We need a really small position servo for indoor planes, toys and little walking robots, the sort that plugs into an RC receiver and swings an arm to wherever the stick says. Customers want the 4.4 g class, weighed with its arm but without the lead and plug. Plan on 300,000 a year. It's a cheap product, so cost decides most arguments. Schools and toy brands like to see the works, so make the case see-through blue.

It drops into the usual frame cut-out, 20.3 x 8.6 mm, and is held by two 1.7 mm tapping screws 24 mm apart. Keep it within 15 mm below the mounting face and 30 mm overall height, arm and its fixing included. Customers swap arms, so the output must have the 3.8 mm, 20-tooth spline. Supply is 4.8 to 6 V, and small receivers can't feed more than 2 W at stall. At 6 V I want 0.059 N m at stall, 60 degrees in 0.09 s, and about 0.02 N m held steadily. Travel is 120 degrees for pulses of 900 to 2,100 microseconds every 20 ms. Give it at least 130 mm of lead with a JR three-way socket for 0.64 mm square pins at 2.54 mm, supply in the middle. It has to work outdoors from -15 to 60 °C.

We're a components maker, so use what we have: toolroom, presses, moulding, die casting, small turning and heading, gear cutting, and a board assembly line. Motors, fasteners, bearings, sensors, springs and made-up leads come from our regular suppliers. It has to go together by hand in quick, straight moves.

## Design

**What the cut-out and the torque ask for**

A body of 20 x 8.3 mm leaves 0.15 mm a side in the cut-out. At 2 W and 6 V the motor may take 0.33 A. A 6 mm coreless motor of 18 ohms does that and gives 0.48 mN m at stall, and 37,000 rpm free.

Bridge and lead add 0.4 ohm, which leaves 0.47 mN m. Five greased meshes at 0.93 each pass on 0.70 of it, so 0.059 N m needs a ratio of at least 0.059 / (0.00047 x 0.70), about 180. The speed, 60 degrees in 0.09 s, is 111 rpm at the output. At 199:1 that is 22,000 rpm at the motor, 60 % of its free speed, which leaves torque for acceleration.

**Folding five meshes into 20 mm**

Four meshes would need 3.66:1 each. An 8-tooth pinion of module 0.3 would then drive a 30-tooth wheel with a 9 mm pitch circle, wider than the body. Five meshes it is: 9:34, 10:32, 9:25, 8:20 and 8:19, or 199.4:1.

With an axle for every gear, the centre distances add up to 20.3 mm, longer than the whole case. So the train folds back. The first gear has its own pin, the second and fourth share another, and the third spins freely on the output's own shaft. Motor and output are then only 11.7 mm apart.

The motor stands upright at the far end. Lying down it would save height, but it would need a right-angle first mesh, and the upright case reaches only 13.1 mm below the mounting face against the 15 allowed. The space beside the motor takes the angle sensor, directly under the output, and the board.

**Teeth that grow with the load**

At stall the last mesh carries 0.059 N m / 3.03 mm = 19.5 N. The driven wheels' faces grow with the torque: 0.55 mm on the first two, then 1.0, 1.75 and 2.95 mm. With a form factor of about 0.43, the output teeth see 19.5 / (2.95 x 0.3 x 0.43) = 51 MPa, against about 65 MPa yield for acetal when cool, but only some 45 at 60 °C, too little for a stall there.

Cut brass gears would be stronger, but the four idle gears would go from about 0.17 g to over 1 g, a quarter of the whole servo. Moulded gears also give wheel and pinion in one shot. The fourth gear and output gear are acetal. The others are nylon; the third has to be, because it has only 0.35 mm between bore and tooth root, thinner than our acetal moulding allows.

The pins are 0.8 mm hardened stainless wire. I estimate up to 690 MPa in the inner one at stall, against about 1,300 MPa yield.

**A clear case with 0.65 mm walls**

The second and third wheels are 6.6 mm across and turn inside an 8.3 mm body. With 0.1 mm of running room and the mould's draft, 0.65 mm of wall is left beside them. Our moulding wants 0.9 mm for clear ABS and 1.0 mm for polycarbonate. At 0.9 mm the third wheel shrinks to 6.1 mm. On the same centres its mesh drops from 2.8:1 to about 2.1:1, and the train to about 150:1, under the 180 needed.

I therefore take a transparent, rubber-toughened polystyrene, with 0.9 mm walls where there is room. It fills the thin places and is tough enough for screws to form threads in it. The price is heat resistance, which the check returns to.

The case has three moulded layers with seams at 5.6 and 13.1 mm. Each layer opens along one axis with no side slides, and all the works go in by straight moves. The ears belong to the top layer, so the load on the tower's bearing reaches the frame without crossing a seam. Four 1 x 15 mm screws come from below through the two lower layers and reach 2.7 mm into the top cover.

**Output, stops and angle**

There are no rolling bearings. The output gear's 3.95 mm journal turns in a 4.0 mm bore in the tower, and the 1.2 mm brass feedback shaft supports the gear from below. One flat at each end of the shaft keys the gear to the potentiometer in a single position, so no one has to match those two by eye.

A tab on the output gear meets a ledge in the tower 90 degrees either side of centre, outside the commanded 60. The potentiometer's 220 degree track covers the 180 between the stops. At stall the tab presses with 0.059 N m / 2.78 mm = 21 N on 0.85 x 0.75 mm, or 33 MPa. Toughened polystyrene usually yields at 20 to 30, and at less when hot, so tab and ledge need more area.

The two gear pins are pressed into the deck. Their distance can differ by 0.1 mm between two mouldings, so the inner pin's socket in the roof is round and the outer's is a slot along the line of the pins. The slot's flanks still take the tangential tooth forces.

**Lead, wires and board**

The flat lead leaves on edge through the end wall, low down. Behind the slot, two pairs of beads 0.6 mm apart squeeze the 0.75 mm cores by a fifth, so a tug goes into the case and not the solder. Two fine wires reach the board through an opening in the motor's cradle.

The board is 10.4 x 6.3 mm. It carries a small controller, a 3.3 V regulator, a 1.8 A bridge and a thermistor, and is soldered to the potentiometer's three legs. Only the thermistor is in the model yet; a layout must show that the rest fits. The thermistor sits on top, 3 mm from the motor. Without it the firmware could not tell hot air, in which a long hold softens the case, or cold, in which the motor draws too much. Motor, potentiometer, screws and the made-up lead with its socket are bought.

**Putting it together**

1. Press the pinion onto the motor, the shaft into the potentiometer and the pins into the deck.
2. Push motor and potentiometer into the middle case from below; glue the motor.
3. Slide on the board, with lead and motor wires already in it. All five remaining joints are soldered from below, in the open.
4. Drop on the second, first, third, fourth and output gears with silicone grease. The wheels overlap, so they go in from the bottom up.
5. Lower the top cover, press the lead into its clamp with the bottom cover, drive four screws, then fit horn and screw.

For service, the horn comes off first; the same four screws then free both covers, and the gears lift out.

**Check against the brief**

- Cut-out and screws: met, 20 x 8.3 mm body in 20.3 x 8.6, 2.0 mm holes at 24 mm.
- Depth and height: met, 13.1 mm of 15 below the mounting face, 25.8 mm of 30 to the top of the horn screw.
- Spline, lead and plug: met, with about 150 mm of lead for the 130 asked.
- Clear blue case: not shown. The model names HIPS, which is normally opaque; a clear styrene-butadiene grade must be chosen and its filling, heat limit and strength confirmed.
- Supply: to be tested; at 4.8 V I expect the stall torque to fall to 0.052 N m.
- Power at stall: to be tested at room temperature; 36 / 18.4 = 1.96 W, plus 0.03 W for the logic, leaves nothing for scatter in the motor; the supplier must guarantee at least 17.9 ohms, or it passes 2 W. To be tested in the cold too: at -15 °C the winding has some 14 % less resistance, 15.5 ohms, and would draw about 2.3 W. The firmware must therefore go by the thermistor and switch the bridge on for at most 86 % of the time there. That makes 0.86 x 36 / 15.9 = 1.95 W on average, plus the same 0.03 W, and the motor still gets 0.86 x 6 / 15.9 = 0.32 A, as at room temperature.
- Travel and pulses: the mechanism gives 120 degrees with 30 to spare each way; the firmware is still to be written and tested.
- Stall torque: to be tested. I expect 0.065 N m; it falls to 0.058 if the meshes average 0.91 instead of 0.93. At 60 °C the warmer winding leaves about 0.056, so the ratio must rise unless the buyer can take less there.
- Speed: to be tested, as the rotor's inertia is not known. To be tested in the cold too, where the 86 % limit lowers the motor's free speed to about 32,000 rpm, against the 22,000 needed.
- Steady torque: to be tested. A third of the expected stall is 0.0217 N m, so I expect 0.02, in cool air only.
- Temperature: missed under long loads. A third of stall current, if fast switching keeps it smooth, makes 0.11² x 18 = 0.22 W in the motor, an estimated 24 to 31 K rise in its pocket. The case resin lasts to about 65 °C, so that load can be held up to 35 or 40 °C. At 60 °C the 5 K left allows only some 0.04 W on average, which means short, light work. The firmware must therefore go by the thermistor and ease the holding current in air above about 35 °C; the motor warms the thermistor too, so the reading at which this starts has to be found by test. That would save the case but not the 0.02 N m, so the buyer must first say whether less hold in hot air is acceptable or we should try to mould polycarbonate at 0.65 mm and test whether the motor bears a pocket at 60 + 31 = 91 °C. The model still has the polystyrene case. A held stall makes nearly 2 W in the motor. One second of that warms the 1.45 g motor as a whole by about 3 K, but the 0.25 g rotor, where the heat arises, by up to 20 K, so after a second the firmware must cut the current back to a third, or to less in hot air. The case has no seals, so outdoors it must stay dry; if the buyer expects rain, seams, tower and lead slot need seals.
- Mass: to be weighed. Parts come to about 4.35 g before chips, solder, glue and grease, so there is no margin. If these exceed the 0.05 g left, the horn must be slimmed. The plug adds 0.35 g and the lead about 0.7 g.
- Assembly by hand: straight moves throughout; time to be tested.
- Cost, and capacity for 300,000 a year: not costed; piece prices and mould cavities must be worked out before release.

The weakest point is moulding precision. The running bores must hold about 0.01 mm, which means tuning the steel on first samples; at ordinary scatter many first meshes would run rough. Wider play would cost tooth contact. Even as drawn, I expect about 2 degrees of lost motion at the horn. A very free-running train could stall near 0.072 N m, which brings the acetal teeth to 63 MPa and moist nylon ones past their yield, so forcing the horn by hand can strip them. The wheels' faces must grow, for which the height has 4 mm to spare but the mass nothing, so weight must come off elsewhere. The motor's brushes have no suppression, so radio interference needs a test, as does the temperature of the bridge and regulator in the closed case.

design.py (build123d, millimetres) builds the pieces and their assembly, and ends with product, the parts list, where each made piece names the folder of its shop programs. Its other words: bodies: what moves as one, the first standing still; joins: how the copies of a body hold; joints: a tree, each at 0 in the pose drawn; couples: gears, screws, belts and cables; cables: drawn only; order: each copy with the way it comes from, and how far; show: about six seconds of the product at work; yearly: how many are made in a year; spec: the ratings, loads, sizes and flows of such a product; drives: what moves each axis; tools: tool points with their payload. Part 1 of 2:

FILE: design.py
"""Sub-micro RC servo of the 4.4 g class: three-layer case, five spur meshes, 120 degrees of travel."""

import math
from collections import namedtuple

from build123d import *


# ---- Case: x runs toward the motor, heights stand over the base
LENGTH, WIDTH, HEIGHT = 20, 8.3, 17.3
LOWER_SEAM, UPPER_SEAM = 5.6, 13.1
WALL = 0.9
THIN_WALL = 0.7  # under the motor, over the screw heads and over the last pinion
CORNER_R, EDGE_R, BLEND_R, FLOOR_R = 0.6, 0.3, 0.25, 0.15
DRAFT = 0.6
LEAD_IN, FINE_LEAD_IN = 0.3, 0.15  # the fine one where a wall or bearing is too small for more
END_PLAY = 0.1  # of each gear stack, pin and trapped part, so that the seams always close
LIP_T, LIP_H, LIP_PLAY = 0.35, 0.45, 0.05  # rebates that locate the three layers
REBATE_H = LIP_H + END_PLAY
SCREW_X, SCREW_Y = 8.9, 3.05
POST_R, SCREW_HOLE, SCREW_PILOT = 1.2, 1.05, 0.8
NOTCH_X, NOTCH_Y, NOTCH_H, NOTCH_R, NOTCH_PAD_R = 7.6, 1.75, 0.8, 2.0, 1.9  # corner notches for the screw heads
DECK_Z = 11.6  # top of the gear deck
DECK_UNDER = DECK_Z - WALL
ROOF_UNDER = HEIGHT - WALL
RIB_T, RIB_Y = 0.8, 2.76  # side ribs that wedge the potentiometer and trap the board
WIRE_GAP, CRADLE_R = 2.8, 0.45  # opening in the motor's cradle and its blend into the walls

# ---- Ears: to suit a frame cut-out of 20.3 x 8.6 with two 1.7 mm tapping screws 24 apart
EAR_T, EAR_SIDE_X, EAR_TIP_X, EAR_ROOT_R = 1.0, 12.1, 14, 0.3
EAR_PITCH, EAR_HOLE = 24, 2.0

# ---- Axes, all upright on the long centre plane
OUTPUT_X = -5.9
INNER_X = OUTPUT_X + 4.3
OUTER_X = INNER_X + 4.2
MOTOR_X = OUTER_X + 3.225  # centre distance of the first mesh
TRAVEL, HARD_STOP = 60, 90  # degrees each way from centre: as commanded, and to the stops

# ---- Top cover
TOWER_D, TOWER_Z = 8.1, 20.6
LOBE_D, LOBE_Z = 4.8, 19.5
TOWER_UNDER, LOBE_UNDER = TOWER_Z - WALL, LOBE_Z - THIN_WALL
WHEEL_ROOM, LOBE_ROOM = 6.82, 3.5  # round the four large wheels, and round the last pinion
PIN_BOSS_D, PIN_BOSS_R, INNER_BOSS_Z, OUTER_BOSS_Z = 1.7, 0.5, 20.1, 18.0
ROOF_RIB_X, ROOF_RIB_D = 1.3, 1.0
DIMPLE_X, DIMPLE_D, DIMPLE_H = 4.9, 2.2, 0.1
PAD_X, PAD_Y, PAD_D = 6.7, 2.2, 1.2  # ejector pads under the roof

# ---- Gears: tooth counts and heights
Teeth = namedtuple("Teeth", "module count shift addendum")
CompoundGear = namedtuple("CompoundGear", "x z wheel face pinion")  # z: the wheel's free face
PRESSURE_ANGLE, BACKLASH = 20, 0.02
DEDENDUM, ROOT_ROUND = 1.25, 0.35  # in modules, with a full round root
WHEEL_GAP, NOSE_H = 0.2, 0.1  # between wheels that overlap, and the thrust land on the pinions of the second to fourth gears
FACES = (0.55, 1.0, 1.75, 2.95)  # of the second, third, fourth and output wheel: they grow with the torque
LEVELS = [DECK_Z + FINE_LEAD_IN + sum(FACES[:k]) + k * WHEEL_GAP for k in range(len(FACES))]
MOTOR_PINION = Teeth(0.15, 9, 0.4, 0.95)
FIRST = CompoundGear(OUTER_X, LEVELS[1] + FACES[0], Teeth(0.15, 34, -0.4, 0.9), FACES[0], Teeth(0.2, 10, 0.35, 1))  # its pinion hangs under its wheel
SECOND = CompoundGear(INNER_X, LEVELS[0], Teeth(0.2, 32, -0.35, 0.85), FACES[0], Teeth(0.25, 9, 0.35, 0.98))
THIRD = CompoundGear(OUTPUT_X, LEVELS[1], Teeth(0.25, 25, -0.14, 0.85), FACES[1], Teeth(0.3, 8, 0.45, 0.92))
FOURTH = CompoundGear(INNER_X, LEVELS[2], Teeth(0.3, 20, -0.09, 1), FACES[2], Teeth(0.3, 8, 0.6, 0.84))
OUTPUT_WHEEL, OUTPUT_Z, OUTPUT_FACE = Teeth(0.3, 19, 0.4, 0.95), LEVELS[3], FACES[3]
MESHES = [(MOTOR_PINION, FIRST.wheel), (FIRST.pinion, SECOND.wheel), (SECOND.pinion, THIRD.wheel), (THIRD.pinion, FOURTH.wheel), (FOURTH.pinion, OUTPUT_WHEEL)]
STEPS = [wheel.count / pinion.count for pinion, wheel in MESHES]
RATIO = math.prod(STEPS)  # 199.4
GATES, GATE_WELL_D, GATE_WELL_H, GATE_RING = 3, 0.9, 0.25, 0.7  # wells that sink the gate marks, on a ring of 0.7 of the root circle
GATE_TRACK_H, GATE_TRACK_LEAN = 0.2, 30  # a ring groove in the deck under the second gear's gates, which gives their marks 0.6 of room
PINION_HUB_D, PINION_HUB_H, PINION_H = 1.8, 1.4, 2.4
RUN_PLAY, GRIP = 0.03, 0.02  # on the diameter: a gear on its pin, a light press; ground core pins, tuned to the shrinkage, hold the bores within 0.01

# ---- Pins and feedback shaft
PIN_D, PIN_CHAMFER, PIN_GRIP, PIN_PLAY = 0.8, 0.1, 0.007, 0.01  # a light press in blind seats of the deck; the roof's sockets, which have the play, trap them
PIN_FLOAT = 0.1  # each way: the outer pin's socket is a slot along the line of the pins, for the scatter of their distance in two mouldings
INNER_PIN_Z, INNER_PIN_L, OUTER_PIN_Z, OUTER_PIN_L = 10.1, 9.6, 11.0, 6.4
PIN_SEAT_D, OUTER_LAND_D = 2.2, 1.6
HOLD_DOWN_D = 2.6  # the boss that reaches from the roof to the first gear and backs the outer pin
SHAFT_D, SHAFT_Z, SHAFT_L, SHAFT_CHAMFER = 1.2, 8.4, 10, 0.2
FLAT_AT, FLAT_L = 0.35, 1.5  # one flat at each end, on the same side: from the axis, and its length
COLLAR_D, COLLAR_H = 1.9, 0.6  # shut in between the potentiometer and the deck
SHAFT_BOSS_D, THRUST_PLAY = 2.6, END_PLAY / 2

# ---- Output gear and horn
SHOULDER_D, SHOULDER_Z = 4.5, TOWER_UNDER - END_PLAY
TAB_R, TAB_ANGLE, STOP_R = 3.2, 38, 2.35  # stop tab and the ledge it meets
JOURNAL_BORE, JOURNAL_PLAY, JOURNAL_Z = 4.0, 0.05, 20.8
SPLINE_D, SPLINE_ROOT, SPLINE_TEETH, SPLINE_PLAY = 3.8, 3.4, 20, 0.02  # 3.8 mm 20-tooth micro servo spline
HORN_Z, HORN_H, HORN_ANGLE = 21.2, 3.8, 46
HUB_D, ARM_T, ARM_ROOT_W, ARM_TIP_W, ARM_EDGE_R, HORN_L = 5.3, 1.2, 5.4, 2.8, 0.35, 25.7
HORN_HOLE, HORN_HOLES, HOLE_FIRST, HOLE_STEP = 0.9, 3, 6.6, 2.35
RECESS_D, RECESS_H = 3.3, 0.2  # for the screw's head
REACH = HOLE_FIRST + (HORN_HOLES - 1) * HOLE_STEP
SPLINE_TOP = HORN_Z + HORN_H - ARM_T

# ---- Screws: thread-forming, pan head, cross recess
Screw = namedtuple("Screw", "d length pitch head_d head_h recess")
CASE_SCREW = Screw(1.0, 15, 0.3, 1.9, 0.75, 1.2)
HORN_SCREW = Screw(1.7, 4.5, 0.6, 3.0, 1.0, 2.1)
HORN_PILOT, HORN_PILOT_L, HORN_SCREW_HOLE = 1.35, 4.3, 1.8

# ---- Motor, potentiometer and board
MOTOR_D, MOTOR_L, MOTOR_CHAMFER, MOTOR_PLAY, CRADLE_PLAY = 6, 10, 0.5, 0.03, 0.12
MOTOR_Z = THIN_WALL + END_PLAY
MOTOR_TOP = MOTOR_Z + MOTOR_L
MOTOR_SHAFT_D, MOTOR_SHAFT_L, MOTOR_SHAFT_HOLE, UNIT_PLAY = 0.8, 1.2, 2.8, 0.06
PINION_Z = MOTOR_TOP + END_PLAY
KNURL_D, KNURL_L, KNURL_RIDGES = 0.86, 0.8, 8
CAP_STEP_X, CAP_STEP_H = -1.8, 1.0  # the step in the end cap, in which the two solder tabs lie
MOTOR_TAB_Y, MOTOR_TAB_Z, MOTOR_TAB_L, MOTOR_TAB_W, TAB_T = 0.9, 0.55, 0.8, 0.5, 0.2
VOLTS, MOTOR_OHMS, MOTOR_STALL = 6, 18, 0.48e-3  # N m at 6 V
SUPPLY_OHMS, MESH_EFFICIENCY = 0.4, 0.93  # of bridge and lead; of a greased mesh with its bearings
END_CAP, WINDING_D, WINDING_L, WINDING_T, COMMUTATOR_H, AIR_GAP = 1.6, 4.9, 7, 0.3, 0.6, 0.15
POT_D, POT_H, POT_SPIGOT_D, POT_SPIGOT_H, POT_ROTOR_D, POT_FLOOR = 5.6, 2.3, 3.2, 0.45, 2.4, 0.2
POT_SEAT_Z, POT_SEAT_D = 10.3, 4.8
POT_Z = POT_SEAT_Z - POT_H
COLLAR_Z = POT_SEAT_Z + POT_SPIGOT_H - COLLAR_H
LEG_W, LEG_TIP_W, LEG_PROUD = 0.7, 0.35, 0.5  # the potentiometer's legs stand on the board and reach through it
BOARD_L, BOARD_W, BOARD_T, BOARD_R, BOARD_X, BOARD_NOTCH_R = 10.4, 6.3, 0.8, 0.5, -3.55, 1.3
BOARD_TOP = LOWER_SEAM + BOARD_T
RIBS_X = (OUTPUT_X, OUTPUT_X + 2, 0.4)
HOLES_X, HOLE_PITCH, WIRE_HOLE = 4.25, 1.1, 0.5  # from the board's middle: five wire holes toward the motor, three for the legs at the other end
THERMISTOR_X, THERMISTOR = 3.2, (0.5, 1.0, 0.5)  # from the board's middle, and its size; the only chip drawn, as its place near the motor matters

# ---- Lead and plug: a JR three-way socket for 0.64 square pins at 2.54
CORE_D, WIRE_D = 0.75, 0.45
LEAD_W = 3 * CORE_D
LEAD_Z, LEAD_SLOT = 2.6, 0.85  # the lead stands on edge in its slot
SLOT_Z = LEAD_Z - LEAD_W / 2
SLOT_LEAN = 3  # degrees a side: the halves of the mould shut on each other along the slot's edges
CLAMP_L, CLAMP_W, CLAMP_Z = 3.0, 2.5, 4.2  # strain relief: two cheeks behind the slot
BEADS_X, BEAD_R, BEAD_GAP = (-8.6, -7.6), 0.3, 0.6  # two pairs of beads in it squeeze the lead by a fifth
PLUG_PITCH, PLUG_PIN = 2.54, 0.64
PLUG_L, PLUG_W, PLUG_T, PLUG_KEY = 13.6, 7.6, 2.45, 0.3
GRIP_L, GRIP_W, GRIP_T = 4.8, 7.8, 2.85
WAY_W, WAY_T, PLUG_NOSE, ENTRY, FUNNEL = 1.9, 1.85, 0.6, 0.85, 1.45
WINDOW_FROM, WINDOW_TO, WINDOW_W, WINDOW_DEPTH = 6.2, 10.1, 7.1, 0.9
TONGUE_W, TONGUE_TO, TONGUE_HOOK = 1.4, 8.0, 0.7
CONTACT_W, CONTACT_H, CONTACT_T, CONTACT_FROM, CONTACT_BOX = 1.7, 1.75, 0.2, 1.6, 8.6
PLUG_AT, PLUG_YAW, PLUG_RISE, PLUG_LEAN = (-0.5, -25.4), 12, 5.5, 17

ON_BASE = (Align.CENTER, Align.CENTER, Align.MIN)
UNDER = (Align.CENTER, Align.CENTER, Align.MAX)


def polar(radius, angle):
    return radius * math.cos(math.radians(angle)), radius * math.sin(math.radians(angle))


def screw_places():
    """The four corners, each with its x pointing away from the middle."""
    return Locations([Location((end * SCREW_X, side * SCREW_Y), 90 - 90 * end) for end in (-1, 1) for side in (-1, 1)])


def root_radius(teeth):
    return teeth.module * (teeth.count / 2 - DEDENDUM + teeth.shift)


def tip_radius(teeth):
    return teeth.module * (teeth.count / 2 + teeth.addendum + teeth.shift)


def gate_radius(wheel):
    return GATE_RING * root_radius(wheel)


def gate_places(wheel):
    return PolarLocations(gate_radius(wheel), GATES)


def gear_outline(teeth, first_tooth):
    """Involute spur teeth with profile shift; one tooth points along first_tooth (degrees)."""
    module, count, shift, _ = teeth
    pressure = math.radians(PRESSURE_ANGLE)
    pitch = module * count / 2
    base, root = pitch * math.cos(pressure), root_radius(teeth)
    foot = max(root + module * ROOT_ROUND, base)
    thickness = module * (math.pi / 2 + 2 * shift * math.tan(pressure)) - BACKLASH / 2

    def half(radius):
        roll = math.acos(base / radius)
        return math.degrees(thickness / (2 * pitch) + math.tan(pressure) - pressure - math.tan(roll) + roll)

    low, high = (math.sqrt(r * r - base * base) for r in (foot, tip_radius(teeth)))
    flank, step = [math.hypot(base, low + (high - low) * k / 4) for k in range(5)], 360 / count
    side, other = ([polar(r, way * half(r)) for r in flank] for way in (1, -1))
    with BuildLine(mode=Mode.PRIVATE) as tooth:
        for points in (side, other):
            ThreePointArc(*points[:3])
            ThreePointArc(*points[2:])
        Line(side[-1], other[-1])
        ThreePointArc(side[0], polar(root, step / 2), polar(foot, step - half(foot)))
    with BuildSketch(mode=Mode.PRIVATE) as outline:
        make_face([edge.rotate(Axis.Z, first_tooth + k * step) for k in range(count) for edge in tooth.edges()])
    return outline.sketch


def pinion_teeth(teeth, first_tooth, height):
    """A pinion standing on z = 0, its teeth chamfered at the end that slides into mesh."""
    end = tip_radius(teeth) - FINE_LEAD_IN
    with BuildPart(mode=Mode.PRIVATE) as pinion:
        extrude(gear_outline(teeth, first_tooth), height, dir=(0, 0, 1))
        Cone(end + height, end, height, align=ON_BASE, mode=Mode.INTERSECT)
    return pinion.part


def spline_outline(play, first_tooth):
    """The serration that the output gear and the horn share."""
    step = 360 / SPLINE_TEETH
    corners = ((SPLINE_ROOT, -0.4), (SPLINE_D, -0.1), (SPLINE_D, 0.1), (SPLINE_ROOT, 0.4))
    with BuildSketch(mode=Mode.PRIVATE) as outline:
        Polygon(*(polar((d + play) / 2, first_tooth + step * (k + part)) for k in range(SPLINE_TEETH) for d, part in corners), align=None)
    return outline.sketch


def sector(inner, outer, middle, angle):
    """A piece of a ring about the origin."""
    turns = (middle - angle / 2, middle, middle + angle / 2)
    with BuildSketch(mode=Mode.PRIVATE) as outline:
        with BuildLine():
            near = ThreePointArc(*(polar(inner, a) for a in turns))
            far = ThreePointArc(*(polar(outer, a) for a in turns))
            Line(near @ 0, far @ 0)
            Line(near @ 1, far @ 1)
        make_face()
    return outline.sketch


def room_outline(inset, post_r):
    """The case's plan, drawn in by inset, less the four screw posts."""
    with BuildSketch(mode=Mode.PRIVATE) as outline:
        Rectangle(LENGTH - 2 * inset, WIDTH - 2 * inset)
        with screw_places():
            Circle(post_r, mode=Mode.SUBTRACT)
        for face in outline.faces().sort_by(SortBy.AREA)[:-1]:
            add(face, mode=Mode.SUBTRACT)
        fillet(outline.vertices(), BLEND_R)
    return outline.sketch


def bay_outline():
    """The room for potentiometer and board, which ends at the motor's cradle."""
    with BuildSketch(mode=Mode.PRIVATE) as outline:
        with Locations((WALL - LENGTH / 2, 0)):
            Rectangle(MOTOR_X - WALL + LENGTH / 2, WIDTH - 2 * WALL, align=(Align.MIN, Align.CENTER))
        with screw_places():
            Circle(POST_R, mode=Mode.SUBTRACT)
        with Locations((MOTOR_X, 0)):
            Circle(MOTOR_D / 2 + WALL, mode=Mode.SUBTRACT)
        fillet(outline.vertices().filter_by(lambda v: v.X > 0), CRADLE_R)
        fillet(outline.vertices().filter_by(lambda v: v.X < 0), BLEND_R)
    return outline.sketch


def lip():
    """The tongue that stands on a seam, with its lead-in; the room inside is cut afterwards."""
    with BuildPart(mode=Mode.PRIVATE) as part:
        extrude(room_outline(LIP_T + LIP_PLAY, POST_R + LIP_PLAY), LIP_H, dir=(0, 0, 1))
        chamfer(part.edges().group_by(Axis.Z)[-1], FINE_LEAD_IN)
    return part.part


def rebate():
    """The room for a lip, flared at its mouth."""
    flare = FINE_LEAD_IN - LIP_PLAY
    with BuildPart(mode=Mode.PRIVATE) as room:
        extrude(room_outline(LIP_T, POST_R), REBATE_H, dir=(0, 0, 1))
        with BuildSketch():
            offset(room_outline(LIP_T, POST_R), flare)
        extrude(amount=flare, taper=45)
    return room.part


def slot_outline(foot=SLOT_Z, play=0):
    """The lead's slot as seen from the end of the case, from foot up through the lip; with play, the tongue that closes it."""
    side = [((LEAD_SLOT - play) / 2 + (z - SLOT_Z) * math.tan(math.radians(SLOT_LEAN)), z) for z in (foot, LOWER_SEAM + REBATE_H)]
    with BuildSketch(Plane.YZ, mode=Mode.PRIVATE) as outline:
        Polygon(*side, *((-y, z) for y, z in side[::-1]), align=None)
    return outline.sketch


def flat_outline(grip):
    """The section of the feedback shaft's ends, or, with a grip, of their sockets, which bear hardest on the flat and so leave no lash."""
    with BuildSketch(mode=Mode.PRIVATE) as outline:
        Circle((SHAFT_D - grip) / 2)
        with Locations((FLAT_AT - 2 * grip, 0)):
            Rectangle(SHAFT_D, SHAFT_D, align=(Align.MIN, Align.CENTER), mode=Mode.SUBTRACT)
    return outline.sketch


def rib_outlines(places):
    """Pairs of ribs on the long walls."""
    with BuildSketch(mode=Mode.PRIVATE) as outline:
        with Locations([(x, side * (RIB_Y + WALL / 2)) for x in places for side in (-1, 1)]):
            Rectangle(RIB_T, WALL)
    return outline.sketch


def lead_in(at, d, way, size=LEAD_IN):
    """The countersink at the mouth of a bore; way is +1 for a mouth that looks up."""
    return Pos(at) * Solid.make_cone(d / 2 + size, d / 2, size, Plane(origin=(0, 0, 0), z_dir=(0, 0, -way)))


def drafted_bore(d, length):
    """The room of a core pin, d across at z = 0 and widening toward z = length."""
    wide = d / 2 + abs(length) * math.tan(math.radians(DRAFT))
    return Solid.make_cone(d / 2, wide, abs(length), Plane(origin=(0, 0, 0), z_dir=(0, 0, length)))


def pocket(outline, depth):
    """A drafted room with a rounded floor, from the outline's plane along z."""
    with BuildPart(mode=Mode.PRIVATE) as room:
        extrude(outline, abs(depth), dir=(0, 0, depth))
        walls = room.faces() - room.faces().filter_by(Axis.Z)
        draft(walls, Plane(outline.center(), z_dir=(0, 0, depth)), DRAFT)
        fillet(room.edges().group_by(Axis.Z)[-1 if depth > 0 else 0], FLOOR_R)
    return room.part


def motor_pocket(play, length):
    """The room for one end of the motor, which lies at z = 0."""
    with BuildPart(mode=Mode.PRIVATE) as room:
        add(drafted_bore(MOTOR_D + play, length))
        chamfer(room.edges().group_by(Axis.Z)[0 if length > 0 else -1], MOTOR_CHAMFER - END_PLAY)
    return room.part


def shaft_socket(depth):
    """The room for an end of the feedback shaft, from its mouth at z = 0 upward: round, then with the flat, which has a ramp."""
    round_l = depth - FLAT_L + END_PLAY
    with BuildPart(mode=Mode.PRIVATE) as room:
        extrude(flat_outline(GRIP), depth, dir=(0, 0, 1))
        Cylinder((SHAFT_D - GRIP) / 2, round_l, align=ON_BASE)
        add(lead_in((0, 0, round_l), SHAFT_D - GRIP - 2 * LEAD_IN, -1))
        add(lead_in((0, 0, 0), SHAFT_D - GRIP, -1, FINE_LEAD_IN))
    return room.part


def make_bottom_cover():
    """A tray with the motor's cradle, ledges for the board, notches for the screw heads, and the lead's slot and clamp."""
    rim, floor = Plane.XY.offset(LOWER_SEAM), Plane.XY.offset(WALL)
    with BuildPart() as cover:
        with BuildSketch(rim):
            RectangleRounded(LENGTH, WIDTH, CORNER_R)
        extrude(amount=-LOWER_SEAM, taper=DRAFT)
        fillet(cover.edges().group_by(Axis.Z)[0], EDGE_R)
        with Locations(rim):
            add(lip())
        add(pocket(rim.offset(LIP_H) * bay_outline(), WALL - LOWER_SEAM - LIP_H), mode=Mode.SUBTRACT)
        extrude(floor * rib_outlines(RIBS_X[::2]), LOWER_SEAM - END_PLAY - WALL, dir=(0, 0, 1), taper=DRAFT)
        with BuildSketch(floor):
            with screw_places():
                Circle(NOTCH_PAD_R)
            RectangleRounded(LENGTH - WALL, WIDTH - WALL, CORNER_R - WALL / 2, mode=Mode.INTERSECT)
        extrude(amount=NOTCH_H + THIN_WALL - WALL)
        with Locations((MOTOR_X, 0, THIN_WALL)):
            add(motor_pocket(CRADLE_PLAY, LOWER_SEAM), mode=Mode.SUBTRACT)
        with BuildSketch(rim.offset(LIP_H)):
            with Locations((MOTOR_X - MOTOR_D / 2, 0)):
                Rectangle(MOTOR_D / 2, WIRE_GAP)
        extrude(amount=WALL - LOWER_SEAM - LIP_H, taper=DRAFT, mode=Mode.SUBTRACT)
        with BuildSketch():
            with GridLocations(2 * (NOTCH_X + 2 * NOTCH_R), 2 * (NOTCH_Y + 2 * NOTCH_R), 2, 2):
                RectangleRounded(4 * NOTCH_R, 4 * NOTCH_R, NOTCH_R)
        extrude(amount=NOTCH_H, mode=Mode.SUBTRACT)
        with Locations((0, 0, NOTCH_H)), screw_places():
            Hole(SCREW_HOLE / 2)
            add(lead_in((0, 0, 0), SCREW_HOLE, -1, FINE_LEAD_IN), mode=Mode.SUBTRACT)
        # The clamp takes the pull on the lead into the floor and the end wall; its beads taper at the top, where the lead is pressed in
        with BuildSketch(floor):
            with Locations((CLAMP_L - LENGTH / 2, 0)):
                Rectangle(CLAMP_L - WALL / 2, CLAMP_W, align=(Align.MAX, Align.CENTER))
        extrude(amount=CLAMP_Z - WALL, taper=DRAFT)
        extrude(Pos(-LENGTH / 2, 0) * slot_outline(), CLAMP_L, dir=(1, 0, 0), mode=Mode.SUBTRACT)
        with BuildPart() as beads:
            with Locations([(x, side * (BEAD_GAP / 2 + BEAD_R), WALL) for x in BEADS_X for side in (-1, 1)]):
                Cylinder(BEAD_R, CLAMP_Z - WALL, align=ON_BASE)
            chamfer(beads.edges().group_by(Axis.Z)[-1], BEAD_R - END_PLAY)
    return cover.part


def make_middle_case():
    """Deck with the pin seats, motor pocket and electronics bay; its origin lies in the lower seam."""
    height, deck, under, seat = (z - LOWER_SEAM for z in (UPPER_SEAM, DECK_Z, DECK_UNDER, POT_SEAT_Z))
    with BuildPart() as case:
        with BuildSketch():
            RectangleRounded(LENGTH, WIDTH, CORNER_R)
        extrude(amount=height, taper=DRAFT)
        with Locations((0, 0, height)):
            add(lip())
        add(pocket(Plane.XY.offset(height + LIP_H) * room_outline(WALL, POST_R), deck - height - LIP_H), mode=Mode.SUBTRACT)
        with Locations((OUTPUT_X, 0, deck)):
            Cylinder(SHAFT_BOSS_D / 2, THIRD.z - DECK_Z, align=ON_BASE)
        # The second wheel's room takes a slice off the shaft's boss
        with BuildPart(mode=Mode.SUBTRACT):
            with Locations((OUTPUT_X, 0, deck)):
                add(drafted_bore(WHEEL_ROOM, height))
                Cylinder(SHAFT_BOSS_D / 2, height, align=ON_BASE, mode=Mode.SUBTRACT)
        with Locations((INNER_X, 0, deck)):
            add(drafted_bore(WHEEL_ROOM, height), mode=Mode.SUBTRACT)
        # The marks of the second gear's gates run over a groove
        with BuildSketch(Plane.XY.offset(deck)):
            with Locations((INNER_X, 0)):
                Circle(gate_radius(SECOND.wheel) + GATE_WELL_D / 2)
                Circle(gate_radius(SECOND.wheel) - GATE_WELL_D / 2, mode=Mode.SUBTRACT)
        extrude(amount=-GATE_TRACK_H, taper=GATE_TRACK_LEAN, mode=Mode.SUBTRACT)
        add([rebate(), pocket(bay_outline(), under)], mode=Mode.SUBTRACT)
        with Locations((MOTOR_X, 0, MOTOR_TOP - LOWER_SEAM)):
            add(motor_pocket(MOTOR_PLAY, LOWER_SEAM - MOTOR_TOP), mode=Mode.SUBTRACT)
            Hole(MOTOR_SHAFT_HOLE / 2)
        with Locations((MOTOR_X, 0, REBATE_H)):
            Cylinder((MOTOR_D + MOTOR_PLAY) / 2 + LEAD_IN, REBATE_H, align=UNDER, mode=Mode.SUBTRACT)
            add(lead_in((0, 0, 0), MOTOR_D + MOTOR_PLAY, -1), mode=Mode.SUBTRACT)
        extrude(Plane.XY.offset(under) * rib_outlines(RIBS_X), under - BOARD_T, dir=(0, 0, -1), taper=DRAFT)
        # Pin seats: thrust lands on the deck, and a boss under it for the inner pin
        with Locations((INNER_X, 0, under)):
            Cylinder(PIN_SEAT_D / 2, DECK_UNDER - INNER_PIN_Z + THIN_WALL, align=UNDER)
        for x, land, foot in ((INNER_X, PIN_SEAT_D, INNER_PIN_Z), (OUTER_X, OUTER_LAND_D, OUTER_PIN_Z)):
            with Locations((x, 0, deck)):
                Cylinder(land / 2, SECOND.z - DECK_Z, align=ON_BASE)
            with Locations((x, 0, foot - LOWER_SEAM)):
                Cylinder((PIN_D - PIN_GRIP) / 2, height, align=ON_BASE, mode=Mode.SUBTRACT)
            add(lead_in((x, 0, SECOND.z - LOWER_SEAM), PIN_D - PIN_GRIP, 1, FINE_LEAD_IN), mode=Mode.SUBTRACT)
        # Seat and pilot for the potentiometer; the pilot's ceiling keeps the shaft's collar down
        with Locations((OUTPUT_X, 0, seat)):
            Cylinder(POT_SEAT_D / 2, under - seat, align=ON_BASE)
            Cylinder((POT_SPIGOT_D + UNIT_PLAY) / 2, POT_SPIGOT_H + THRUST_PLAY, align=ON_BASE, mode=Mode.SUBTRACT)
            Hole((SHAFT_D + RUN_PLAY) / 2)
        add(lead_in((OUTPUT_X, 0, seat), POT_SPIGOT_D + UNIT_PLAY, -1, FINE_LEAD_IN), mode=Mode.SUBTRACT)
        add(lead_in((OUTPUT_X, 0, seat + POT_SPIGOT_H + THRUST_PLAY), SHAFT_D + RUN_PLAY, -1, FINE_LEAD_IN), mode=Mode.SUBTRACT)
        with screw_places():
            Hole(SCREW_HOLE / 2)
        # Tongue that closes the slot above the lead; it takes no pull
        with BuildPart() as tongue:
            extrude(Pos((LIP_PLAY - LENGTH) / 2, 0, -LOWER_SEAM) * slot_outline(SLOT_Z + LEAD_W, LIP_PLAY), WALL - LIP_PLAY, dir=(1, 0, 0))
            chamfer(tongue.edges().filter_by(Axis.X).group_by(Axis.Z)[0], FINE_LEAD_IN)
    return case.part


def make_top_cover():
    """Roof with ears, tower, lobe and pin bosses; its origin lies in the upper seam."""
    roof, under, tower, lobe, hold_down = (z - UPPER_SEAM for z in (HEIGHT, ROOF_UNDER, TOWER_UNDER, LOBE_UNDER, FIRST.z + END_PLAY))
    with BuildPart() as cover:
        with BuildSketch(Plane.XY.offset(EAR_T)):
            RectangleRounded(LENGTH, WIDTH, CORNER_R)
        extrude(amount=roof - EAR_T, taper=DRAFT)
        fillet(cover.edges().group_by(Axis.Z)[-1], EDGE_R)
        with BuildSketch():
            with BuildLine():
                arch = ThreePointArc((EAR_SIDE_X, -WIDTH / 2), (EAR_TIP_X, 0), (EAR_SIDE_X, WIDTH / 2))
                mirror(arch, about=Plane.YZ)
                for side in (-1, 1):
                    Line((-EAR_SIDE_X, side * WIDTH / 2), (EAR_SIDE_X, side * WIDTH / 2))
            make_face()
            with GridLocations(EAR_PITCH, 0, 2, 1):
                Circle(EAR_HOLE / 2, mode=Mode.SUBTRACT)
        extrude(amount=EAR_T)
        # Fillets at the ears' roots
        span = LENGTH + 2 * EAR_ROOT_R - EAR_T * math.tan(math.radians(DRAFT))
        with BuildSketch(Plane.XZ):
            with Locations((0, EAR_T)):
                Rectangle(span, EAR_ROOT_R, align=(Align.CENTER, Align.MIN))
            with Locations((0, EAR_T + EAR_ROOT_R)), GridLocations(span, 0, 2, 1):
                Circle(EAR_ROOT_R, mode=Mode.SUBTRACT)
        extrude(amount=WIDTH / 2 - CORNER_R, both=True)
        for x, d, top in ((OUTPUT_X, TOWER_D, TOWER_Z), (INNER_X, LOBE_D, LOBE_Z)):
            with BuildPart() as drum:
                with BuildSketch(Plane.XY.offset(under)):
                    with Locations((x, 0)):
                        Circle(d / 2)
                extrude(amount=top - ROOF_UNDER, taper=DRAFT)
                fillet(drum.edges().group_by(Axis.Z)[-1], EDGE_R)
        for x, top in ((INNER_X, INNER_BOSS_Z), (OUTER_X, OUTER_BOSS_Z)):
            with BuildPart() as boss:
                with Locations((x, 0, top - UPPER_SEAM)):
                    Cylinder(PIN_BOSS_D / 2, WALL + EDGE_R, align=UNDER)
                fillet(boss.edges().group_by(Axis.Z)[-1], PIN_BOSS_R)
        add([rebate(), pocket(room_outline(WALL, POST_R), under)], mode=Mode.SUBTRACT)
        # The fourth wheel's room takes a slice off the first gear's hold-down
        with Locations((OUTER_X, 0, hold_down)):
            add(drafted_bore(HOLD_DOWN_D, under - hold_down))
        for x, d, mouth, top in ((OUTPUT_X, WHEEL_ROOM, 0, tower), (INNER_X, WHEEL_ROOM, 0, under), (INNER_X, LOBE_ROOM, under, lobe)):
            with BuildSketch(Plane.XY.offset(mouth)):
                with Locations((x, 0)):
                    Circle(d / 2)
            extrude(amount=top - mouth, taper=DRAFT, mode=Mode.SUBTRACT)
        with BuildSketch(Plane.XY.offset(under)):
            with Locations([(ROOF_RIB_X, side * (WIDTH / 2 - WALL)) for side in (-1, 1)]):
                Circle(ROOF_RIB_D / 2)
        extrude(amount=REBATE_H + END_PLAY - under, taper=DRAFT)
        # The ledge whose two ends stop the output gear's tab
        ledge = sector(STOP_R, (WHEEL_ROOM + THIN_WALL) / 2, 0, 360 - 2 * HARD_STOP - TAB_ANGLE)
        extrude(Pos(OUTPUT_X, 0, tower) * ledge, tower - lobe, dir=(0, 0, -1))
        with Locations((OUTPUT_X, 0)):
            Hole(JOURNAL_BORE / 2)
        add(lead_in((OUTPUT_X, 0, tower), JOURNAL_BORE, -1, FINE_LEAD_IN), mode=Mode.SUBTRACT)
        # The inner pin's socket is round; the outer pin's is a slot, whose flanks take the first gear's tooth forces
        with Locations((INNER_X, 0)):
            Cylinder((PIN_D + PIN_PLAY) / 2, INNER_PIN_Z + INNER_PIN_L + END_PLAY - UPPER_SEAM, align=ON_BASE, mode=Mode.SUBTRACT)
        add(lead_in((INNER_X, 0, lobe), PIN_D + PIN_PLAY, -1, FINE_LEAD_IN), mode=Mode.SUBTRACT)
        with BuildSketch(Plane.XY.offset(hold_down)):
            with Locations((OUTER_X, 0)):
                SlotCenterToCenter(2 * PIN_FLOAT, PIN_D + PIN_PLAY)
        extrude(amount=OUTER_PIN_Z + OUTER_PIN_L + END_PLAY - UPPER_SEAM - hold_down, mode=Mode.SUBTRACT)
        with BuildSketch(Plane.XY.offset(hold_down)):
            with Locations((OUTER_X, 0)):
                SlotCenterToCenter(2 * PIN_FLOAT, PIN_D + PIN_PLAY + 2 * FINE_LEAD_IN)
        extrude(amount=FINE_LEAD_IN, taper=45, mode=Mode.SUBTRACT)
        with screw_places():
            Cylinder(SCREW_PILOT / 2, under, align=ON_BASE, mode=Mode.SUBTRACT)
            add(lead_in((0, 0, 0), SCREW_PILOT, -1, FINE_LEAD_IN), mode=Mode.SUBTRACT)
        with Locations((DIMPLE_X, 0, under)):
            Cylinder(DIMPLE_D / 2 + DIMPLE_H, DIMPLE_H, align=UNDER)
        with Locations((DIMPLE_X, 0, roof)):
            Cylinder(DIMPLE_D / 2, DIMPLE_H, align=UNDER, mode=Mode.SUBTRACT)
        with Locations((PAD_X, 0, under)), GridLocations(0, 2 * PAD_Y, 1, 2):
            Cylinder(PAD_D / 2, DIMPLE_H, align=UNDER)
    return cover.part


def gate_wells(wheel):
    """Wells in a wheel's face at z = 0, in which the marks of the gates lie below the running face."""
    with BuildPart(mode=Mode.PRIVATE) as wells:
        with gate_places(wheel):
            Cone(GATE_WELL_D / 2, GATE_WELL_D / 2 - GATE_WELL_H / 2, GATE_WELL_H, align=ON_BASE)
    return wells.part


def compound_gear(gear, end, axle_d, driver_side, driven_side, nose=NOSE_H):
    """Wheel, pinion and thrust land. A gap of the wheel faces its driver, a tooth of the pinion the wheel that it drives."""
    height = abs(end - gear.z)
    with BuildPart() as part:
        extrude(gear_outline(gear.wheel, driver_side + 180 / gear.wheel.count), gear.face, dir=(0, 0, 1))
        add(pinion_teeth(gear.pinion, driven_side, height - nose))
        Cylinder(root_radius(gear.pinion) - BACKLASH, height, align=ON_BASE)
        Hole((axle_d + RUN_PLAY) / 2)
        add([lead_in((0, 0, 0), axle_d + RUN_PLAY, -1, FINE_LEAD_IN), gate_wells(gear.wheel)], mode=Mode.SUBTRACT)
    return part.part


def make_first_gear():
    """It goes onto its pin pinion first, and stands on a land of the deck."""
    with BuildPart() as gear:
        add(compound_gear(FIRST, SECOND.z, PIN_D, 0, 180, nose=0))
        add(lead_in((0, 0, FIRST.z - SECOND.z), PIN_D + RUN_PLAY, 1, FINE_LEAD_IN), mode=Mode.SUBTRACT)
    return gear.part


def make_second_gear():
    return compound_gear(SECOND, FOURTH.z, PIN_D, 0, 180)


def make_third_gear():
    return compound_gear(THIRD, OUTPUT_Z - THRUST_PLAY, SHAFT_D, 0, 0)


def make_fourth_gear():
    return compound_gear(FOURTH, LOBE_UNDER - END_PLAY, PIN_D, 180, 180)


def make_motor_pinion():
    """Solid teeth on a hub that is pressed onto the shaft until that meets the floor of its bore."""
    with BuildPart() as pinion:
        Cylinder(PINION_HUB_D / 2, PINION_HUB_H, align=ON_BASE)
        add(pinion_teeth(MOTOR_PINION, 180, PINION_H))
        Cylinder((MOTOR_SHAFT_D - GRIP) / 2, MOTOR_SHAFT_L - END_PLAY, align=ON_BASE, mode=Mode.SUBTRACT)
        add(lead_in((0, 0, 0), MOTOR_SHAFT_D - GRIP, -1, FINE_LEAD_IN), mode=Mode.SUBTRACT)
    return pinion.part


def make_output_gear():
    """Wheel, shoulder with the stop tab, journal and spline; a socket with one flat keys it to the feedback shaft."""
    shoulder, journal, top = (z - OUTPUT_Z for z in (SHOULDER_Z, JOURNAL_Z, SPLINE_TOP))
    with BuildPart() as gear:
        extrude(gear_outline(OUTPUT_WHEEL, 180 / OUTPUT_WHEEL.count), OUTPUT_FACE, dir=(0, 0, 1))
        Cylinder(SHOULDER_D / 2, shoulder, align=ON_BASE)
        extrude(sector(JOURNAL_BORE / 2, TAB_R, 180, TAB_ANGLE), shoulder - THRUST_PLAY, dir=(0, 0, 1))
        Cylinder((JOURNAL_BORE - JOURNAL_PLAY) / 2, journal, align=ON_BASE)
        with BuildPart():
            extrude(spline_outline(0, HORN_ANGLE), top, dir=(0, 0, 1))
            with Locations((0, 0, top)):
                Cone(SPLINE_D / 2 - LEAD_IN + top, SPLINE_D / 2 - LEAD_IN, top, align=UNDER, mode=Mode.INTERSECT)
        add([shaft_socket(SHAFT_Z + SHAFT_L - OUTPUT_Z), gate_wells(OUTPUT_WHEEL)], mode=Mode.SUBTRACT)
        with Locations((0, 0, top)):
            Cylinder(HORN_PILOT / 2, HORN_PILOT_L, align=UNDER, mode=Mode.SUBTRACT)
        add(lead_in((0, 0, top), HORN_PILOT, 1), mode=Mode.SUBTRACT)
    return gear.part


def make_horn():
    """Splined hub, two tapered arms along x with blended edges, and a recess for the screw's head."""
    arms, tip = HORN_H - ARM_T, (HORN_L - ARM_TIP_W) / 2
    flank = math.degrees(math.acos((ARM_ROOT_W - ARM_TIP_W) / 2 / tip))
    with BuildPart() as horn:
        with BuildSketch(Plane.XY.offset(arms)):
            with BuildLine():
                root, end = Vector(polar(ARM_ROOT_W / 2, flank)), Vector(tip, 0) + polar(ARM_TIP_W / 2, flank)
                RadiusArc((0, ARM_ROOT_W / 2), root, ARM_ROOT_W / 2)
                Line(root, end)
                RadiusArc(end, (HORN_L / 2, 0), ARM_TIP_W / 2)
                mirror(about=Plane.XZ)
                mirror(about=Plane.YZ)
            make_face()
        extrude(amount=ARM_T)
        fillet(horn.edges().filter_by(Plane.XY), ARM_EDGE_R)
        Cylinder(HUB_D / 2, arms + ARM_EDGE_R, align=ON_BASE)
        with Locations([(side * (HOLE_FIRST + k * HOLE_STEP), 0) for side in (-1, 1) for k in range(HORN_HOLES)]):
            Hole(HORN_HOLE / 2)
        extrude(spline_outline(SPLINE_PLAY, 0), arms, dir=(0, 0, 1), mode=Mode.SUBTRACT)
        add(lead_in((0, 0, 0), SPLINE_ROOT, -1), mode=Mode.SUBTRACT)
        with Locations((0, 0, HORN_H)):
            CounterBoreHole(HORN_SCREW_HOLE / 2, RECESS_D / 2, RECESS_H)
    return horn.part


def gear_pin(length):
    with BuildPart() as pin:
        Cylinder(PIN_D / 2, length, align=ON_BASE)
        chamfer(pin.edges().filter_by(GeomType.CIRCLE), PIN_CHAMFER)
    return pin.part


def make_inner_pin():
    return gear_pin(INNER_PIN_L)


def make_outer_pin():
    return gear_pin(OUTER_PIN_L)


def make_feedback_shaft():
    """Joins the output gear to the potentiometer by a flat at each end; the third gear runs on it, above the deck."""
    with BuildPart() as shaft:
        Cylinder(SHAFT_D / 2, SHAFT_L, align=ON_BASE)
        chamfer(shaft.edges().filter_by(GeomType.CIRCLE), SHAFT_CHAMFER)
        with Locations((0, 0, COLLAR_Z - SHAFT_Z)):
            Cylinder(COLLAR_D / 2, COLLAR_H, align=ON_BASE)
        with Locations([(FLAT_AT, 0, z) for z in (0, SHAFT_L - FLAT_L)]):
            Box(SHAFT_D, SHAFT_D, FLAT_L, align=(Align.MIN, Align.CENTER, Align.MIN), mode=Mode.SUBTRACT)
    return shaft.part


def pan_screw(screw):
    """The head bears on z = 0 and the shank points down."""
    d, length, _, head_d, head_h, recess = screw
    with BuildPart() as part:
        with BuildSketch(Plane.XZ):
            with BuildLine():
                Polyline((0, head_h), (0, -length), (d / 4, -length), (d / 2, d / 2 - length), (d / 2, 0), (head_d / 2, 0), (head_d / 2, head_h * 0.4))
                RadiusArc((head_d / 2, head_h * 0.4), (head_d / 4, head_h), -head_d * 0.4)
                Line((head_d / 4, head_h), (0, head_h))
            make_face()
        revolve(axis=Axis.Z)
        with BuildPart(mode=Mode.SUBTRACT):
            with Locations((0, 0, head_h)):
                Cone(d / 6, recess / 2, head_h * 0.9, align=UNDER)
            with BuildSketch():
                Rectangle(head_d, d / 3.5)
                Rectangle(d / 3.5, head_d)
                Rectangle(d / 2, d / 2, rotation=45)
            extrude(amount=head_h, mode=Mode.INTERSECT)
    return part.part


def make_case_screw():
    return pan_screw(CASE_SCREW)


def make_horn_screw():
    return pan_screw(HORN_SCREW)


def make_motor():
    """Can, inner magnet and end cap of the coreless motor, with its two solder tabs."""
    with BuildPart() as motor:
        Cylinder(MOTOR_D / 2, MOTOR_L, align=ON_BASE)
        chamfer(motor.edges().filter_by(GeomType.CIRCLE), MOTOR_CHAMFER)
        with Locations((CAP_STEP_X, 0)):
            Box(MOTOR_D, MOTOR_D, CAP_STEP_H, align=(Align.MAX, Align.CENTER, Align.MIN), mode=Mode.SUBTRACT)
        with Locations([(CAP_STEP_X - MOTOR_TAB_L / 2, side * MOTOR_TAB_Y, MOTOR_TAB_Z) for side in (-1, 1)]):
            Box(MOTOR_TAB_L, MOTOR_TAB_W, TAB_T)
        with Locations((0, 0, END_CAP - AIR_GAP)):
            Cylinder(WINDING_D / 2 + AIR_GAP, WINDING_L + 2 * AIR_GAP, align=ON_BASE, mode=Mode.SUBTRACT)
        with Locations((0, 0, MOTOR_L)):
            Cylinder(WINDING_D / 2 - WINDING_T - AIR_GAP, MOTOR_L - END_CAP - COMMUTATOR_H - AIR_GAP, align=UNDER)
        with Locations((0, 0, END_CAP / 2)):
            Cylinder((MOTOR_SHAFT_D + UNIT_PLAY) / 2, MOTOR_L, align=ON_BASE, mode=Mode.SUBTRACT)
    return motor.part


def make_motor_rotor():
    """Cup winding, commutator disc and shaft, whose end has a straight knurl for the pinion."""
    with BuildPart() as rotor:
        with Locations((0, 0, END_CAP)):
            Cylinder(WINDING_D / 2, WINDING_L, align=ON_BASE)
        with Locations((0, 0, END_CAP + COMMUTATOR_H)):
            Cylinder(WINDING_D / 2 - WINDING_T, WINDING_L, align=ON_BASE, mode=Mode.SUBTRACT)
        with Locations((0, 0, END_CAP / 2)):
            Cylinder(MOTOR_SHAFT_D / 2, MOTOR_L + MOTOR_SHAFT_L - END_CAP / 2, align=ON_BASE)
        chamfer(rotor.edges().group_by(Axis.Z)[-1], PIN_CHAMFER)
        with BuildSketch(Plane.XY.offset(MOTOR_L + MOTOR_SHAFT_L - FINE_LEAD_IN)):
            for turn in (0, 360 / KNURL_RIDGES):
                RegularPolygon(KNURL_D / 2, KNURL_RIDGES // 2, rotation=turn)
        extrude(amount=-KNURL_L)
    return rotor.part

def make_potentiometer():
    """Body with its pilot and three legs; the flat sides keep it from turning."""
    with BuildPart() as body:
        with BuildSketch():
            Circle(POT_D / 2)
            Rectangle(POT_D / 2, POT_D, align=(Align.MIN, Align.CENTER))
        extrude(amount=POT_H)
        chamfer(body.edges().group_by(Axis.Z)[-1], LEAD_IN)
        Cylinder(POT_SPIGOT_D / 2, POT_H + POT_SPIGOT_H, align=ON_BASE)
        chamfer(body.edges().group_by(Axis.Z)[-1], FINE_LEAD_IN)
        with Locations((BOARD_X - HOLES_X - OUTPUT_X, 0)), GridLocations(0, HOLE_PITCH, 1, 3):
            Box(TAB_T, LEG_W, POT_Z - BOARD_TOP, align=UNDER)
            Box(TAB_T, LEG_TIP_W, POT_Z - LOWER_SEAM + LEG_PROUD, align=UNDER)
        with Locations((0, 0, POT_FLOOR)):
            Cylinder((POT_ROTOR_D + UNIT_PLAY) / 2, POT_H + POT_SPIGOT_H, align=ON_BASE, mode=Mode.SUBTRACT)
    return body.part


def make_potentiometer_rotor():
    """The wiper's hub; the feedback shaft is pressed into its socket, with one flat, up to the collar."""
    with BuildPart() as rotor:
        with Locations((0, 0, POT_FLOOR)):
            Cylinder(POT_ROTOR_D / 2, COLLAR_Z - POT_Z - POT_FLOOR, align=ON_BASE)
        with Locations((0, 0, COLLAR_Z - POT_Z)):
            add(shaft_socket(COLLAR_Z - SHAFT_Z + THRUST_PLAY), rotation=(180, 0, 0), mode=Mode.SUBTRACT)
    return rotor.part


def make_board():
    """Notched for the two screw posts at the lead's end; the thermistor stands on top, near the motor."""
    with BuildPart() as board:
        with BuildSketch():
            RectangleRounded(BOARD_L, BOARD_W, BOARD_R)
            with Locations((-SCREW_X - BOARD_X, 0)), GridLocations(0, 2 * SCREW_Y, 1, 2):
                Circle(BOARD_NOTCH_R, mode=Mode.SUBTRACT)
            for x, holes in ((HOLES_X, 5), (-HOLES_X, 3)):
                with Locations((x, 0)), GridLocations(0, HOLE_PITCH, 1, holes):
                    Circle(WIRE_HOLE / 2, mode=Mode.SUBTRACT)
        extrude(amount=BOARD_T)
        with Locations((THERMISTOR_X, 0, BOARD_T)):
            Box(*THERMISTOR, align=ON_BASE)
    return board.part


def plug_ways():
    return Locations([(0, 0, k * PLUG_PITCH) for k in (-1, 0, 1)])


def make_plug_housing():
    """From the lead's end along x; the latch tongues look toward -y, the keying bevels toward +y."""
    along = (Align.MIN, Align.CENTER, Align.CENTER)
    face = -PLUG_T / 2
    with BuildPart() as housing:
        Box(PLUG_L, PLUG_T, PLUG_W, align=along)
        chamfer(housing.edges().filter_by(Axis.X).group_by(Axis.Y)[-1], PLUG_KEY)
        with Locations((0, face + GRIP_T / 2)):
            Box(GRIP_L, GRIP_T, GRIP_W, align=along)
        with plug_ways():
            Box(PLUG_L - PLUG_NOSE, WAY_T, WAY_W, align=along, mode=Mode.SUBTRACT)
            Box(PLUG_L, ENTRY, ENTRY, align=along, mode=Mode.SUBTRACT)
        with BuildSketch(Plane.YZ.offset(PLUG_L)):
            with GridLocations(0, PLUG_PITCH, 1, 3):
                Rectangle(FUNNEL, FUNNEL)
        extrude(amount=(ENTRY - FUNNEL) / 2, taper=45, mode=Mode.SUBTRACT)
        with Locations((WINDOW_FROM, face + WINDOW_DEPTH / 2)):
            Box(WINDOW_TO - WINDOW_FROM, WINDOW_DEPTH, WINDOW_W, align=along, mode=Mode.SUBTRACT)
        with BuildSketch():
            Polygon((GRIP_L, face), (TONGUE_TO, face), (CONTACT_BOX, face + TONGUE_HOOK / 2), (CONTACT_BOX, face + TONGUE_HOOK), (WINDOW_FROM, -WAY_T / 2), (GRIP_L, -WAY_T / 2), align=None)
        tongue = extrude(amount=TONGUE_W / 2, both=True, mode=Mode.PRIVATE)
        with plug_ways():
            add(tongue)
    return housing.part


def make_plug_contact():
    """Crimp barrel, flat strip and the box that takes a 0.64 square pin."""
    along = (Align.MIN, Align.CENTER, Align.CENTER)
    box = PLUG_L - PLUG_NOSE - CONTACT_BOX
    with BuildPart() as contact:
        with Locations((CONTACT_BOX, 0)):
            Box(box, CONTACT_H, CONTACT_W, align=along)
            Box(box, PLUG_PIN, PLUG_PIN, align=along, mode=Mode.SUBTRACT)
        with Locations((CONTACT_FROM, CONTACT_H / 2 - CONTACT_T)):
            Box(CONTACT_BOX - CONTACT_FROM, 2 * CONTACT_T, CONTACT_W, align=along)
        with BuildSketch(Plane.YZ.offset(CONTACT_FROM)):
            Circle(CORE_D / 2 + CONTACT_T)
            Circle(CORE_D / 2, mode=Mode.SUBTRACT)
        extrude(amount=GRIP_L - CONTACT_FROM)
    return contact.part


plug_turn = Rot(0, 0, PLUG_YAW) * Rot(0, -PLUG_RISE, 0) * Rot(PLUG_LEAN, 0, 0)
plug_place = Pos(*PLUG_AT, -(plug_turn * Pos(0, -PLUG_T / 2, -GRIP_W / 2)).position.Z) * plug_turn

if __name__ == "__main__":
    case_screw, plug_contact = make_case_screw(), make_plug_contact()
    assembly = Compound(children=[
        Location((0, 0, LOWER_SEAM)) * make_middle_case(),  # Middle case-1
        Location((0, 0, 0)) * make_bottom_cover(),  # Bottom cover-1
        Location((0, 0, UPPER_SEAM)) * make_top_cover(),  # Top cover-1
        *[Location((p.position.X, p.position.Y, NOTCH_H), (180, 0, 0)) * case_screw for p in screw_places()],  # Case screw
        Location((MOTOR_X, 0, MOTOR_Z)) * make_motor(),  # Motor-1
        Location((MOTOR_X, 0, MOTOR_Z)) * make_motor_rotor(),  # Motor rotor-1
        Location((MOTOR_X, 0, PINION_Z)) * make_motor_pinion(),  # Motor pinion-1
        Location((OUTER_X, 0, OUTER_PIN_Z)) * make_outer_pin(),  # Outer pin-1
        Location((INNER_X, 0, INNER_PIN_Z)) * make_inner_pin(),  # Inner pin-1
        Location((FIRST.x, 0, FIRST.z), (180, 0, 0)) * make_first_gear(),  # First gear-1
        Location((SECOND.x, 0, SECOND.z)) * make_second_gear(),  # Second gear-1
        Location((THIRD.x, 0, THIRD.z)) * make_third_gear(),  # Third gear-1
        Location((FOURTH.x, 0, FOURTH.z)) * make_fourth_gear(),  # Fourth gear-1
        Location((OUTPUT_X, 0, OUTPUT_Z)) * make_output_gear(),  # Output gear-1
        Location((OUTPUT_X, 0, SHAFT_Z)) * make_feedback_shaft(),  # Feedback shaft-1
        Location((OUTPUT_X, 0, POT_Z)) * make_potentiometer(),  # Potentiometer-1
        Location((OUTPUT_X, 0, POT_Z)) * make_potentiometer_rotor(),  # Potentiometer rotor-1
        Location((BOARD_X, 0, LOWER_SEAM)) * make_board(),  # Board-1
        Location((OUTPUT_X, 0, HORN_Z), (0, 0, HORN_ANGLE)) * make_horn(),  # Horn-1
        Location((OUTPUT_X, 0, HORN_Z + HORN_H - RECESS_H), (0, 0, HORN_ANGLE)) * make_horn_screw(),  # Horn screw-1
        plug_place * make_plug_housing(),  # Plug housing-1
        *[plug_place * way * plug_contact for way in plug_ways()],  # Plug contact
    ])

LOOP = [(-13, -2.8, 2.3, 8), (-12.4, -6.1, 2.1, 15), (-9.8, -9.4, 2, 8), (-4.7, -12.8, 1.6, 0), (0, -14.2, 1.3, 0), (4.7, -13.9, 1.2, 0), (8.5, -12.1, 1.2, 0), (11.3, -9.4, 1.2, 0),
        (13.6, -5.6, 1.2, 0), (14.9, -1.5, 1.2, 0), (14.7, 2.4, 1.2, 0), (12.7, 6.5, 1.2, -5), (9.3, 10.3, 1.2, -8), (4.8, 13.7, 1.2, -8), (-0.3, 16.4, 1.2, -5), (-4.7, 17.7, 1.2, 0),
        (-11, 17.9, 1.2, 0), (-16.5, 16.7, 1.2, 0), (-22.2, 14.3, 1.2, 0), (-26.2, 11.2, 1.2, 0), (-29, 4, 1.2, 0), (-29.1, -1.8, 1.2, 0), (-27.8, -7.2, 1.4, 0), (-25.4, -12.6, 1.8, 5),
        (-21.5, -17.8, 2.5, 25), (-16.9, -21.8, 3.3, 25), (-12.7, -24.3, 4, 12), (-8.3, -25.5, 4.6, -10), (-4.6, -25.9, 4.8, -20)]
INTO_PLUG = (plug_turn * Pos(1, 0, 0)).position
TO_LEAD_END = Vector(-1, 0, 0)


def cable(d, colour, points):
    return {"d": d, "finish": colour, "through": [["case", list(point), list(heading)] for point, heading in points]}


def lead_core(k, row, colour):
    """Core k of the flat lead (1 on top, -1 below): from its hole in the board, on edge through clamp and slot, round the loop, into its contact."""
    hole = Vector(BOARD_X + HOLES_X, row * HOLE_PITCH, LOWER_SEAM)
    slot = Vector(-LENGTH / 2, 0, LEAD_Z + k * CORE_D)
    rise = LOWER_SEAM - slot.Z
    inside = [(hole, DOWN), (hole - Vector(rise, 0, rise), TO_LEAD_END), (slot - TO_LEAD_END * CLAMP_L, TO_LEAD_END), (slot, TO_LEAD_END)]
    barrel = [(plug_place * Pos(x, 0, k * PLUG_PITCH)).position for x in (CONTACT_FROM / 2, GRIP_L)]
    middle = [Vector(-LENGTH / 2, 0, LEAD_Z), *(Vector(row[:3]) for row in LOOP), plug_place.position]
    loop = []
    for before, point, after, (*_, lean) in zip(middle, middle[1:], middle[2:], LOOP):
        heading = ((point - before).normalized() + (after - point).normalized()).normalized()
        loop.append((point + Vector(0, 0, k * CORE_D).rotate(Axis((0, 0, 0), heading), -lean), heading))
    return cable(CORE_D, colour, [*inside, *loop, *((point, INTO_PLUG) for point in barrel)])


def motor_wire(side, colour):
    """From a tab in the motor's end cap, out through the cradle's opening and up into the board."""
    tab = (MOTOR_X + CAP_STEP_X - MOTOR_TAB_L, side * MOTOR_TAB_Y, MOTOR_Z + MOTOR_TAB_Z)
    hole = (BOARD_X + HOLES_X, side * HOLE_PITCH, BOARD_TOP)
    upright = (*hole[:2], tab[2] + tab[0] - hole[0])
    return cable(WIRE_D, colour, [(tab, TO_LEAD_END), (upright, UP), (hole, UP)])


def hinge(name, x, z, **more):
    return {"name": name, "type": "hinge", "on": "case", "moves": name, "at": [x, 0, z], "axis": [0, 0, 1], **more}


def thread(screw):
    return [{"male": True, "d": screw.d, "pitch": -screw.pitch, "from": [0, 0, 0], "to": [0, 0, -screw.length]}]


UP, DOWN = [0, 0, 1], [0, 0, -1]
CLEAR_BLUE, NATURAL = "clear #08aee8 plastic", "#f1f0ea plastic"
MOTOR = "coreless brushed DC motor 6 x 10 with knurled shaft, 6 V 2 W, 37000 rpm, stall 0.48 mN m at 0.33 A"
POTENTIOMETER = "servo potentiometer 5 kilohm linear, 6 mm, 220 degree carbon track, three board legs"
STALL_TORQUE, SPEED = 0.059, 60 / 0.09
DRIVE_STALL = MOTOR_STALL * MOTOR_OHMS / (MOTOR_OHMS + SUPPLY_OHMS) * RATIO * MESH_EFFICIENCY ** len(MESHES)  # 0.065 N m
OUTER_HOLE = [OUTPUT_X + polar(REACH, HORN_ANGLE)[0], polar(REACH, HORN_ANGLE)[1], HORN_Z + HORN_H]
CASE_SCREWS = [f"Case screw-{n}" for n in range(1, 5)]
CONTACTS = [f"Plug contact-{n}" for n in range(1, 4)]

product = {
    "name": "Sub-micro RC servo",
    "yearly": 300000,
    "pieces": {
        "Bottom cover": {"folder": "bottom_cover", "material": "HIPS", "finish": CLEAR_BLUE},
        "Middle case": {"folder": "middle_case", "material": "HIPS", "finish": CLEAR_BLUE},
        "Top cover": {"folder": "top_cover", "material": "HIPS", "finish": CLEAR_BLUE},
        "Motor pinion": {"folder": "motor_pinion", "material": "PA6", "finish": NATURAL},
        "First gear": {"folder": "first_gear", "material": "PA6", "finish": NATURAL},
        "Second gear": {"folder": "second_gear", "material": "PA6", "finish": NATURAL},
        "Third gear": {"folder": "third_gear", "material": "PA6", "finish": NATURAL},
        "Fourth gear": {"folder": "fourth_gear", "material": "acetal (POM)", "finish": NATURAL},
        "Output gear": {"folder": "output_gear", "material": "acetal (POM)", "finish": NATURAL},
        "Horn": {"folder": "horn", "material": "PA6", "finish": "#e6e6ea plastic"},
        "Inner pin": {"folder": "inner_pin", "material": "stainless steel 420", "finish": "stainless steel"},
        "Outer pin": {"folder": "outer_pin", "material": "stainless steel 420", "finish": "stainless steel"},
        "Feedback shaft": {"folder": "feedback_shaft", "material": "brass C260", "finish": "brass"},
        "Board": {"folder": "board", "material": "FR4", "finish": "#123c2c plastic"},
        "Motor": {"bought": MOTOR, "material": "steel", "finish": "nickel", "grams": 1.2},
        "Motor rotor": {"bought": MOTOR, "material": "steel", "finish": "copper", "grams": 0.25},  # a copper winding on a steel shaft
        "Potentiometer": {"bought": POTENTIOMETER, "material": "PBT-GF30", "finish": "black plastic", "grams": 0.2},
        "Potentiometer rotor": {"bought": POTENTIOMETER, "material": "acetal (POM)", "finish": "black plastic", "grams": 0.02},
        "Case screw": {"bought": "thread-forming micro screw 1 x 15, pan head, cross recess", "material": "steel", "finish": "nickel", "grams": 0.09, "threads": thread(CASE_SCREW)},
        "Horn screw": {"bought": "thread-forming micro screw 1.7 x 4.5, pan head, cross recess", "material": "steel", "finish": "nickel", "grams": 0.1, "threads": thread(HORN_SCREW)},
        "Plug housing": {"bought": "JR servo plug housing, 3 ways at 2.54", "material": "PBT-GF30", "finish": "#303034 plastic", "grams": 0.2},
        "Plug contact": {"bought": "JR crimp socket contact 3 A, gold flashed", "material": "phosphor bronze", "finish": "gold", "grams": 0.05},
    },
    "bodies": {
        "case": ["Middle case-1"],
        "output": ["Output gear-1", "Feedback shaft-1", "Potentiometer rotor-1", "Horn-1", "Horn screw-1"],
        "fourth gear": ["Fourth gear-1"],
        "third gear": ["Third gear-1"],
        "second gear": ["Second gear-1"],
        "first gear": ["First gear-1"],
        "rotor": ["Motor rotor-1", "Motor pinion-1"],
    },
    "joins": [
        ["Motor-1", "Middle case-1", "glue"],
        ["Potentiometer-1", "Middle case-1", "press"],
        ["Potentiometer-1", "Board-1", "solder"],
        ["Inner pin-1", "Middle case-1", "press"],
        ["Outer pin-1", "Middle case-1", "press"],
        ["Motor pinion-1", "Motor rotor-1", "press"],
        ["Feedback shaft-1", "Potentiometer rotor-1", "press"],
        ["Output gear-1", "Feedback shaft-1", "press"],
        *[[contact, "Plug housing-1", "snap"] for contact in CONTACTS],
    ],
    "joints": [
        hinge("output", OUTPUT_X, TOWER_Z, range=[-TRAVEL, TRAVEL]),
        hinge("fourth gear", FOURTH.x, FOURTH.z),
        hinge("third gear", THIRD.x, THIRD.z),
        hinge("second gear", SECOND.x, SECOND.z),
        hinge("first gear", FIRST.x, FIRST.z),
        hinge("rotor", MOTOR_X, MOTOR_TOP),
    ],
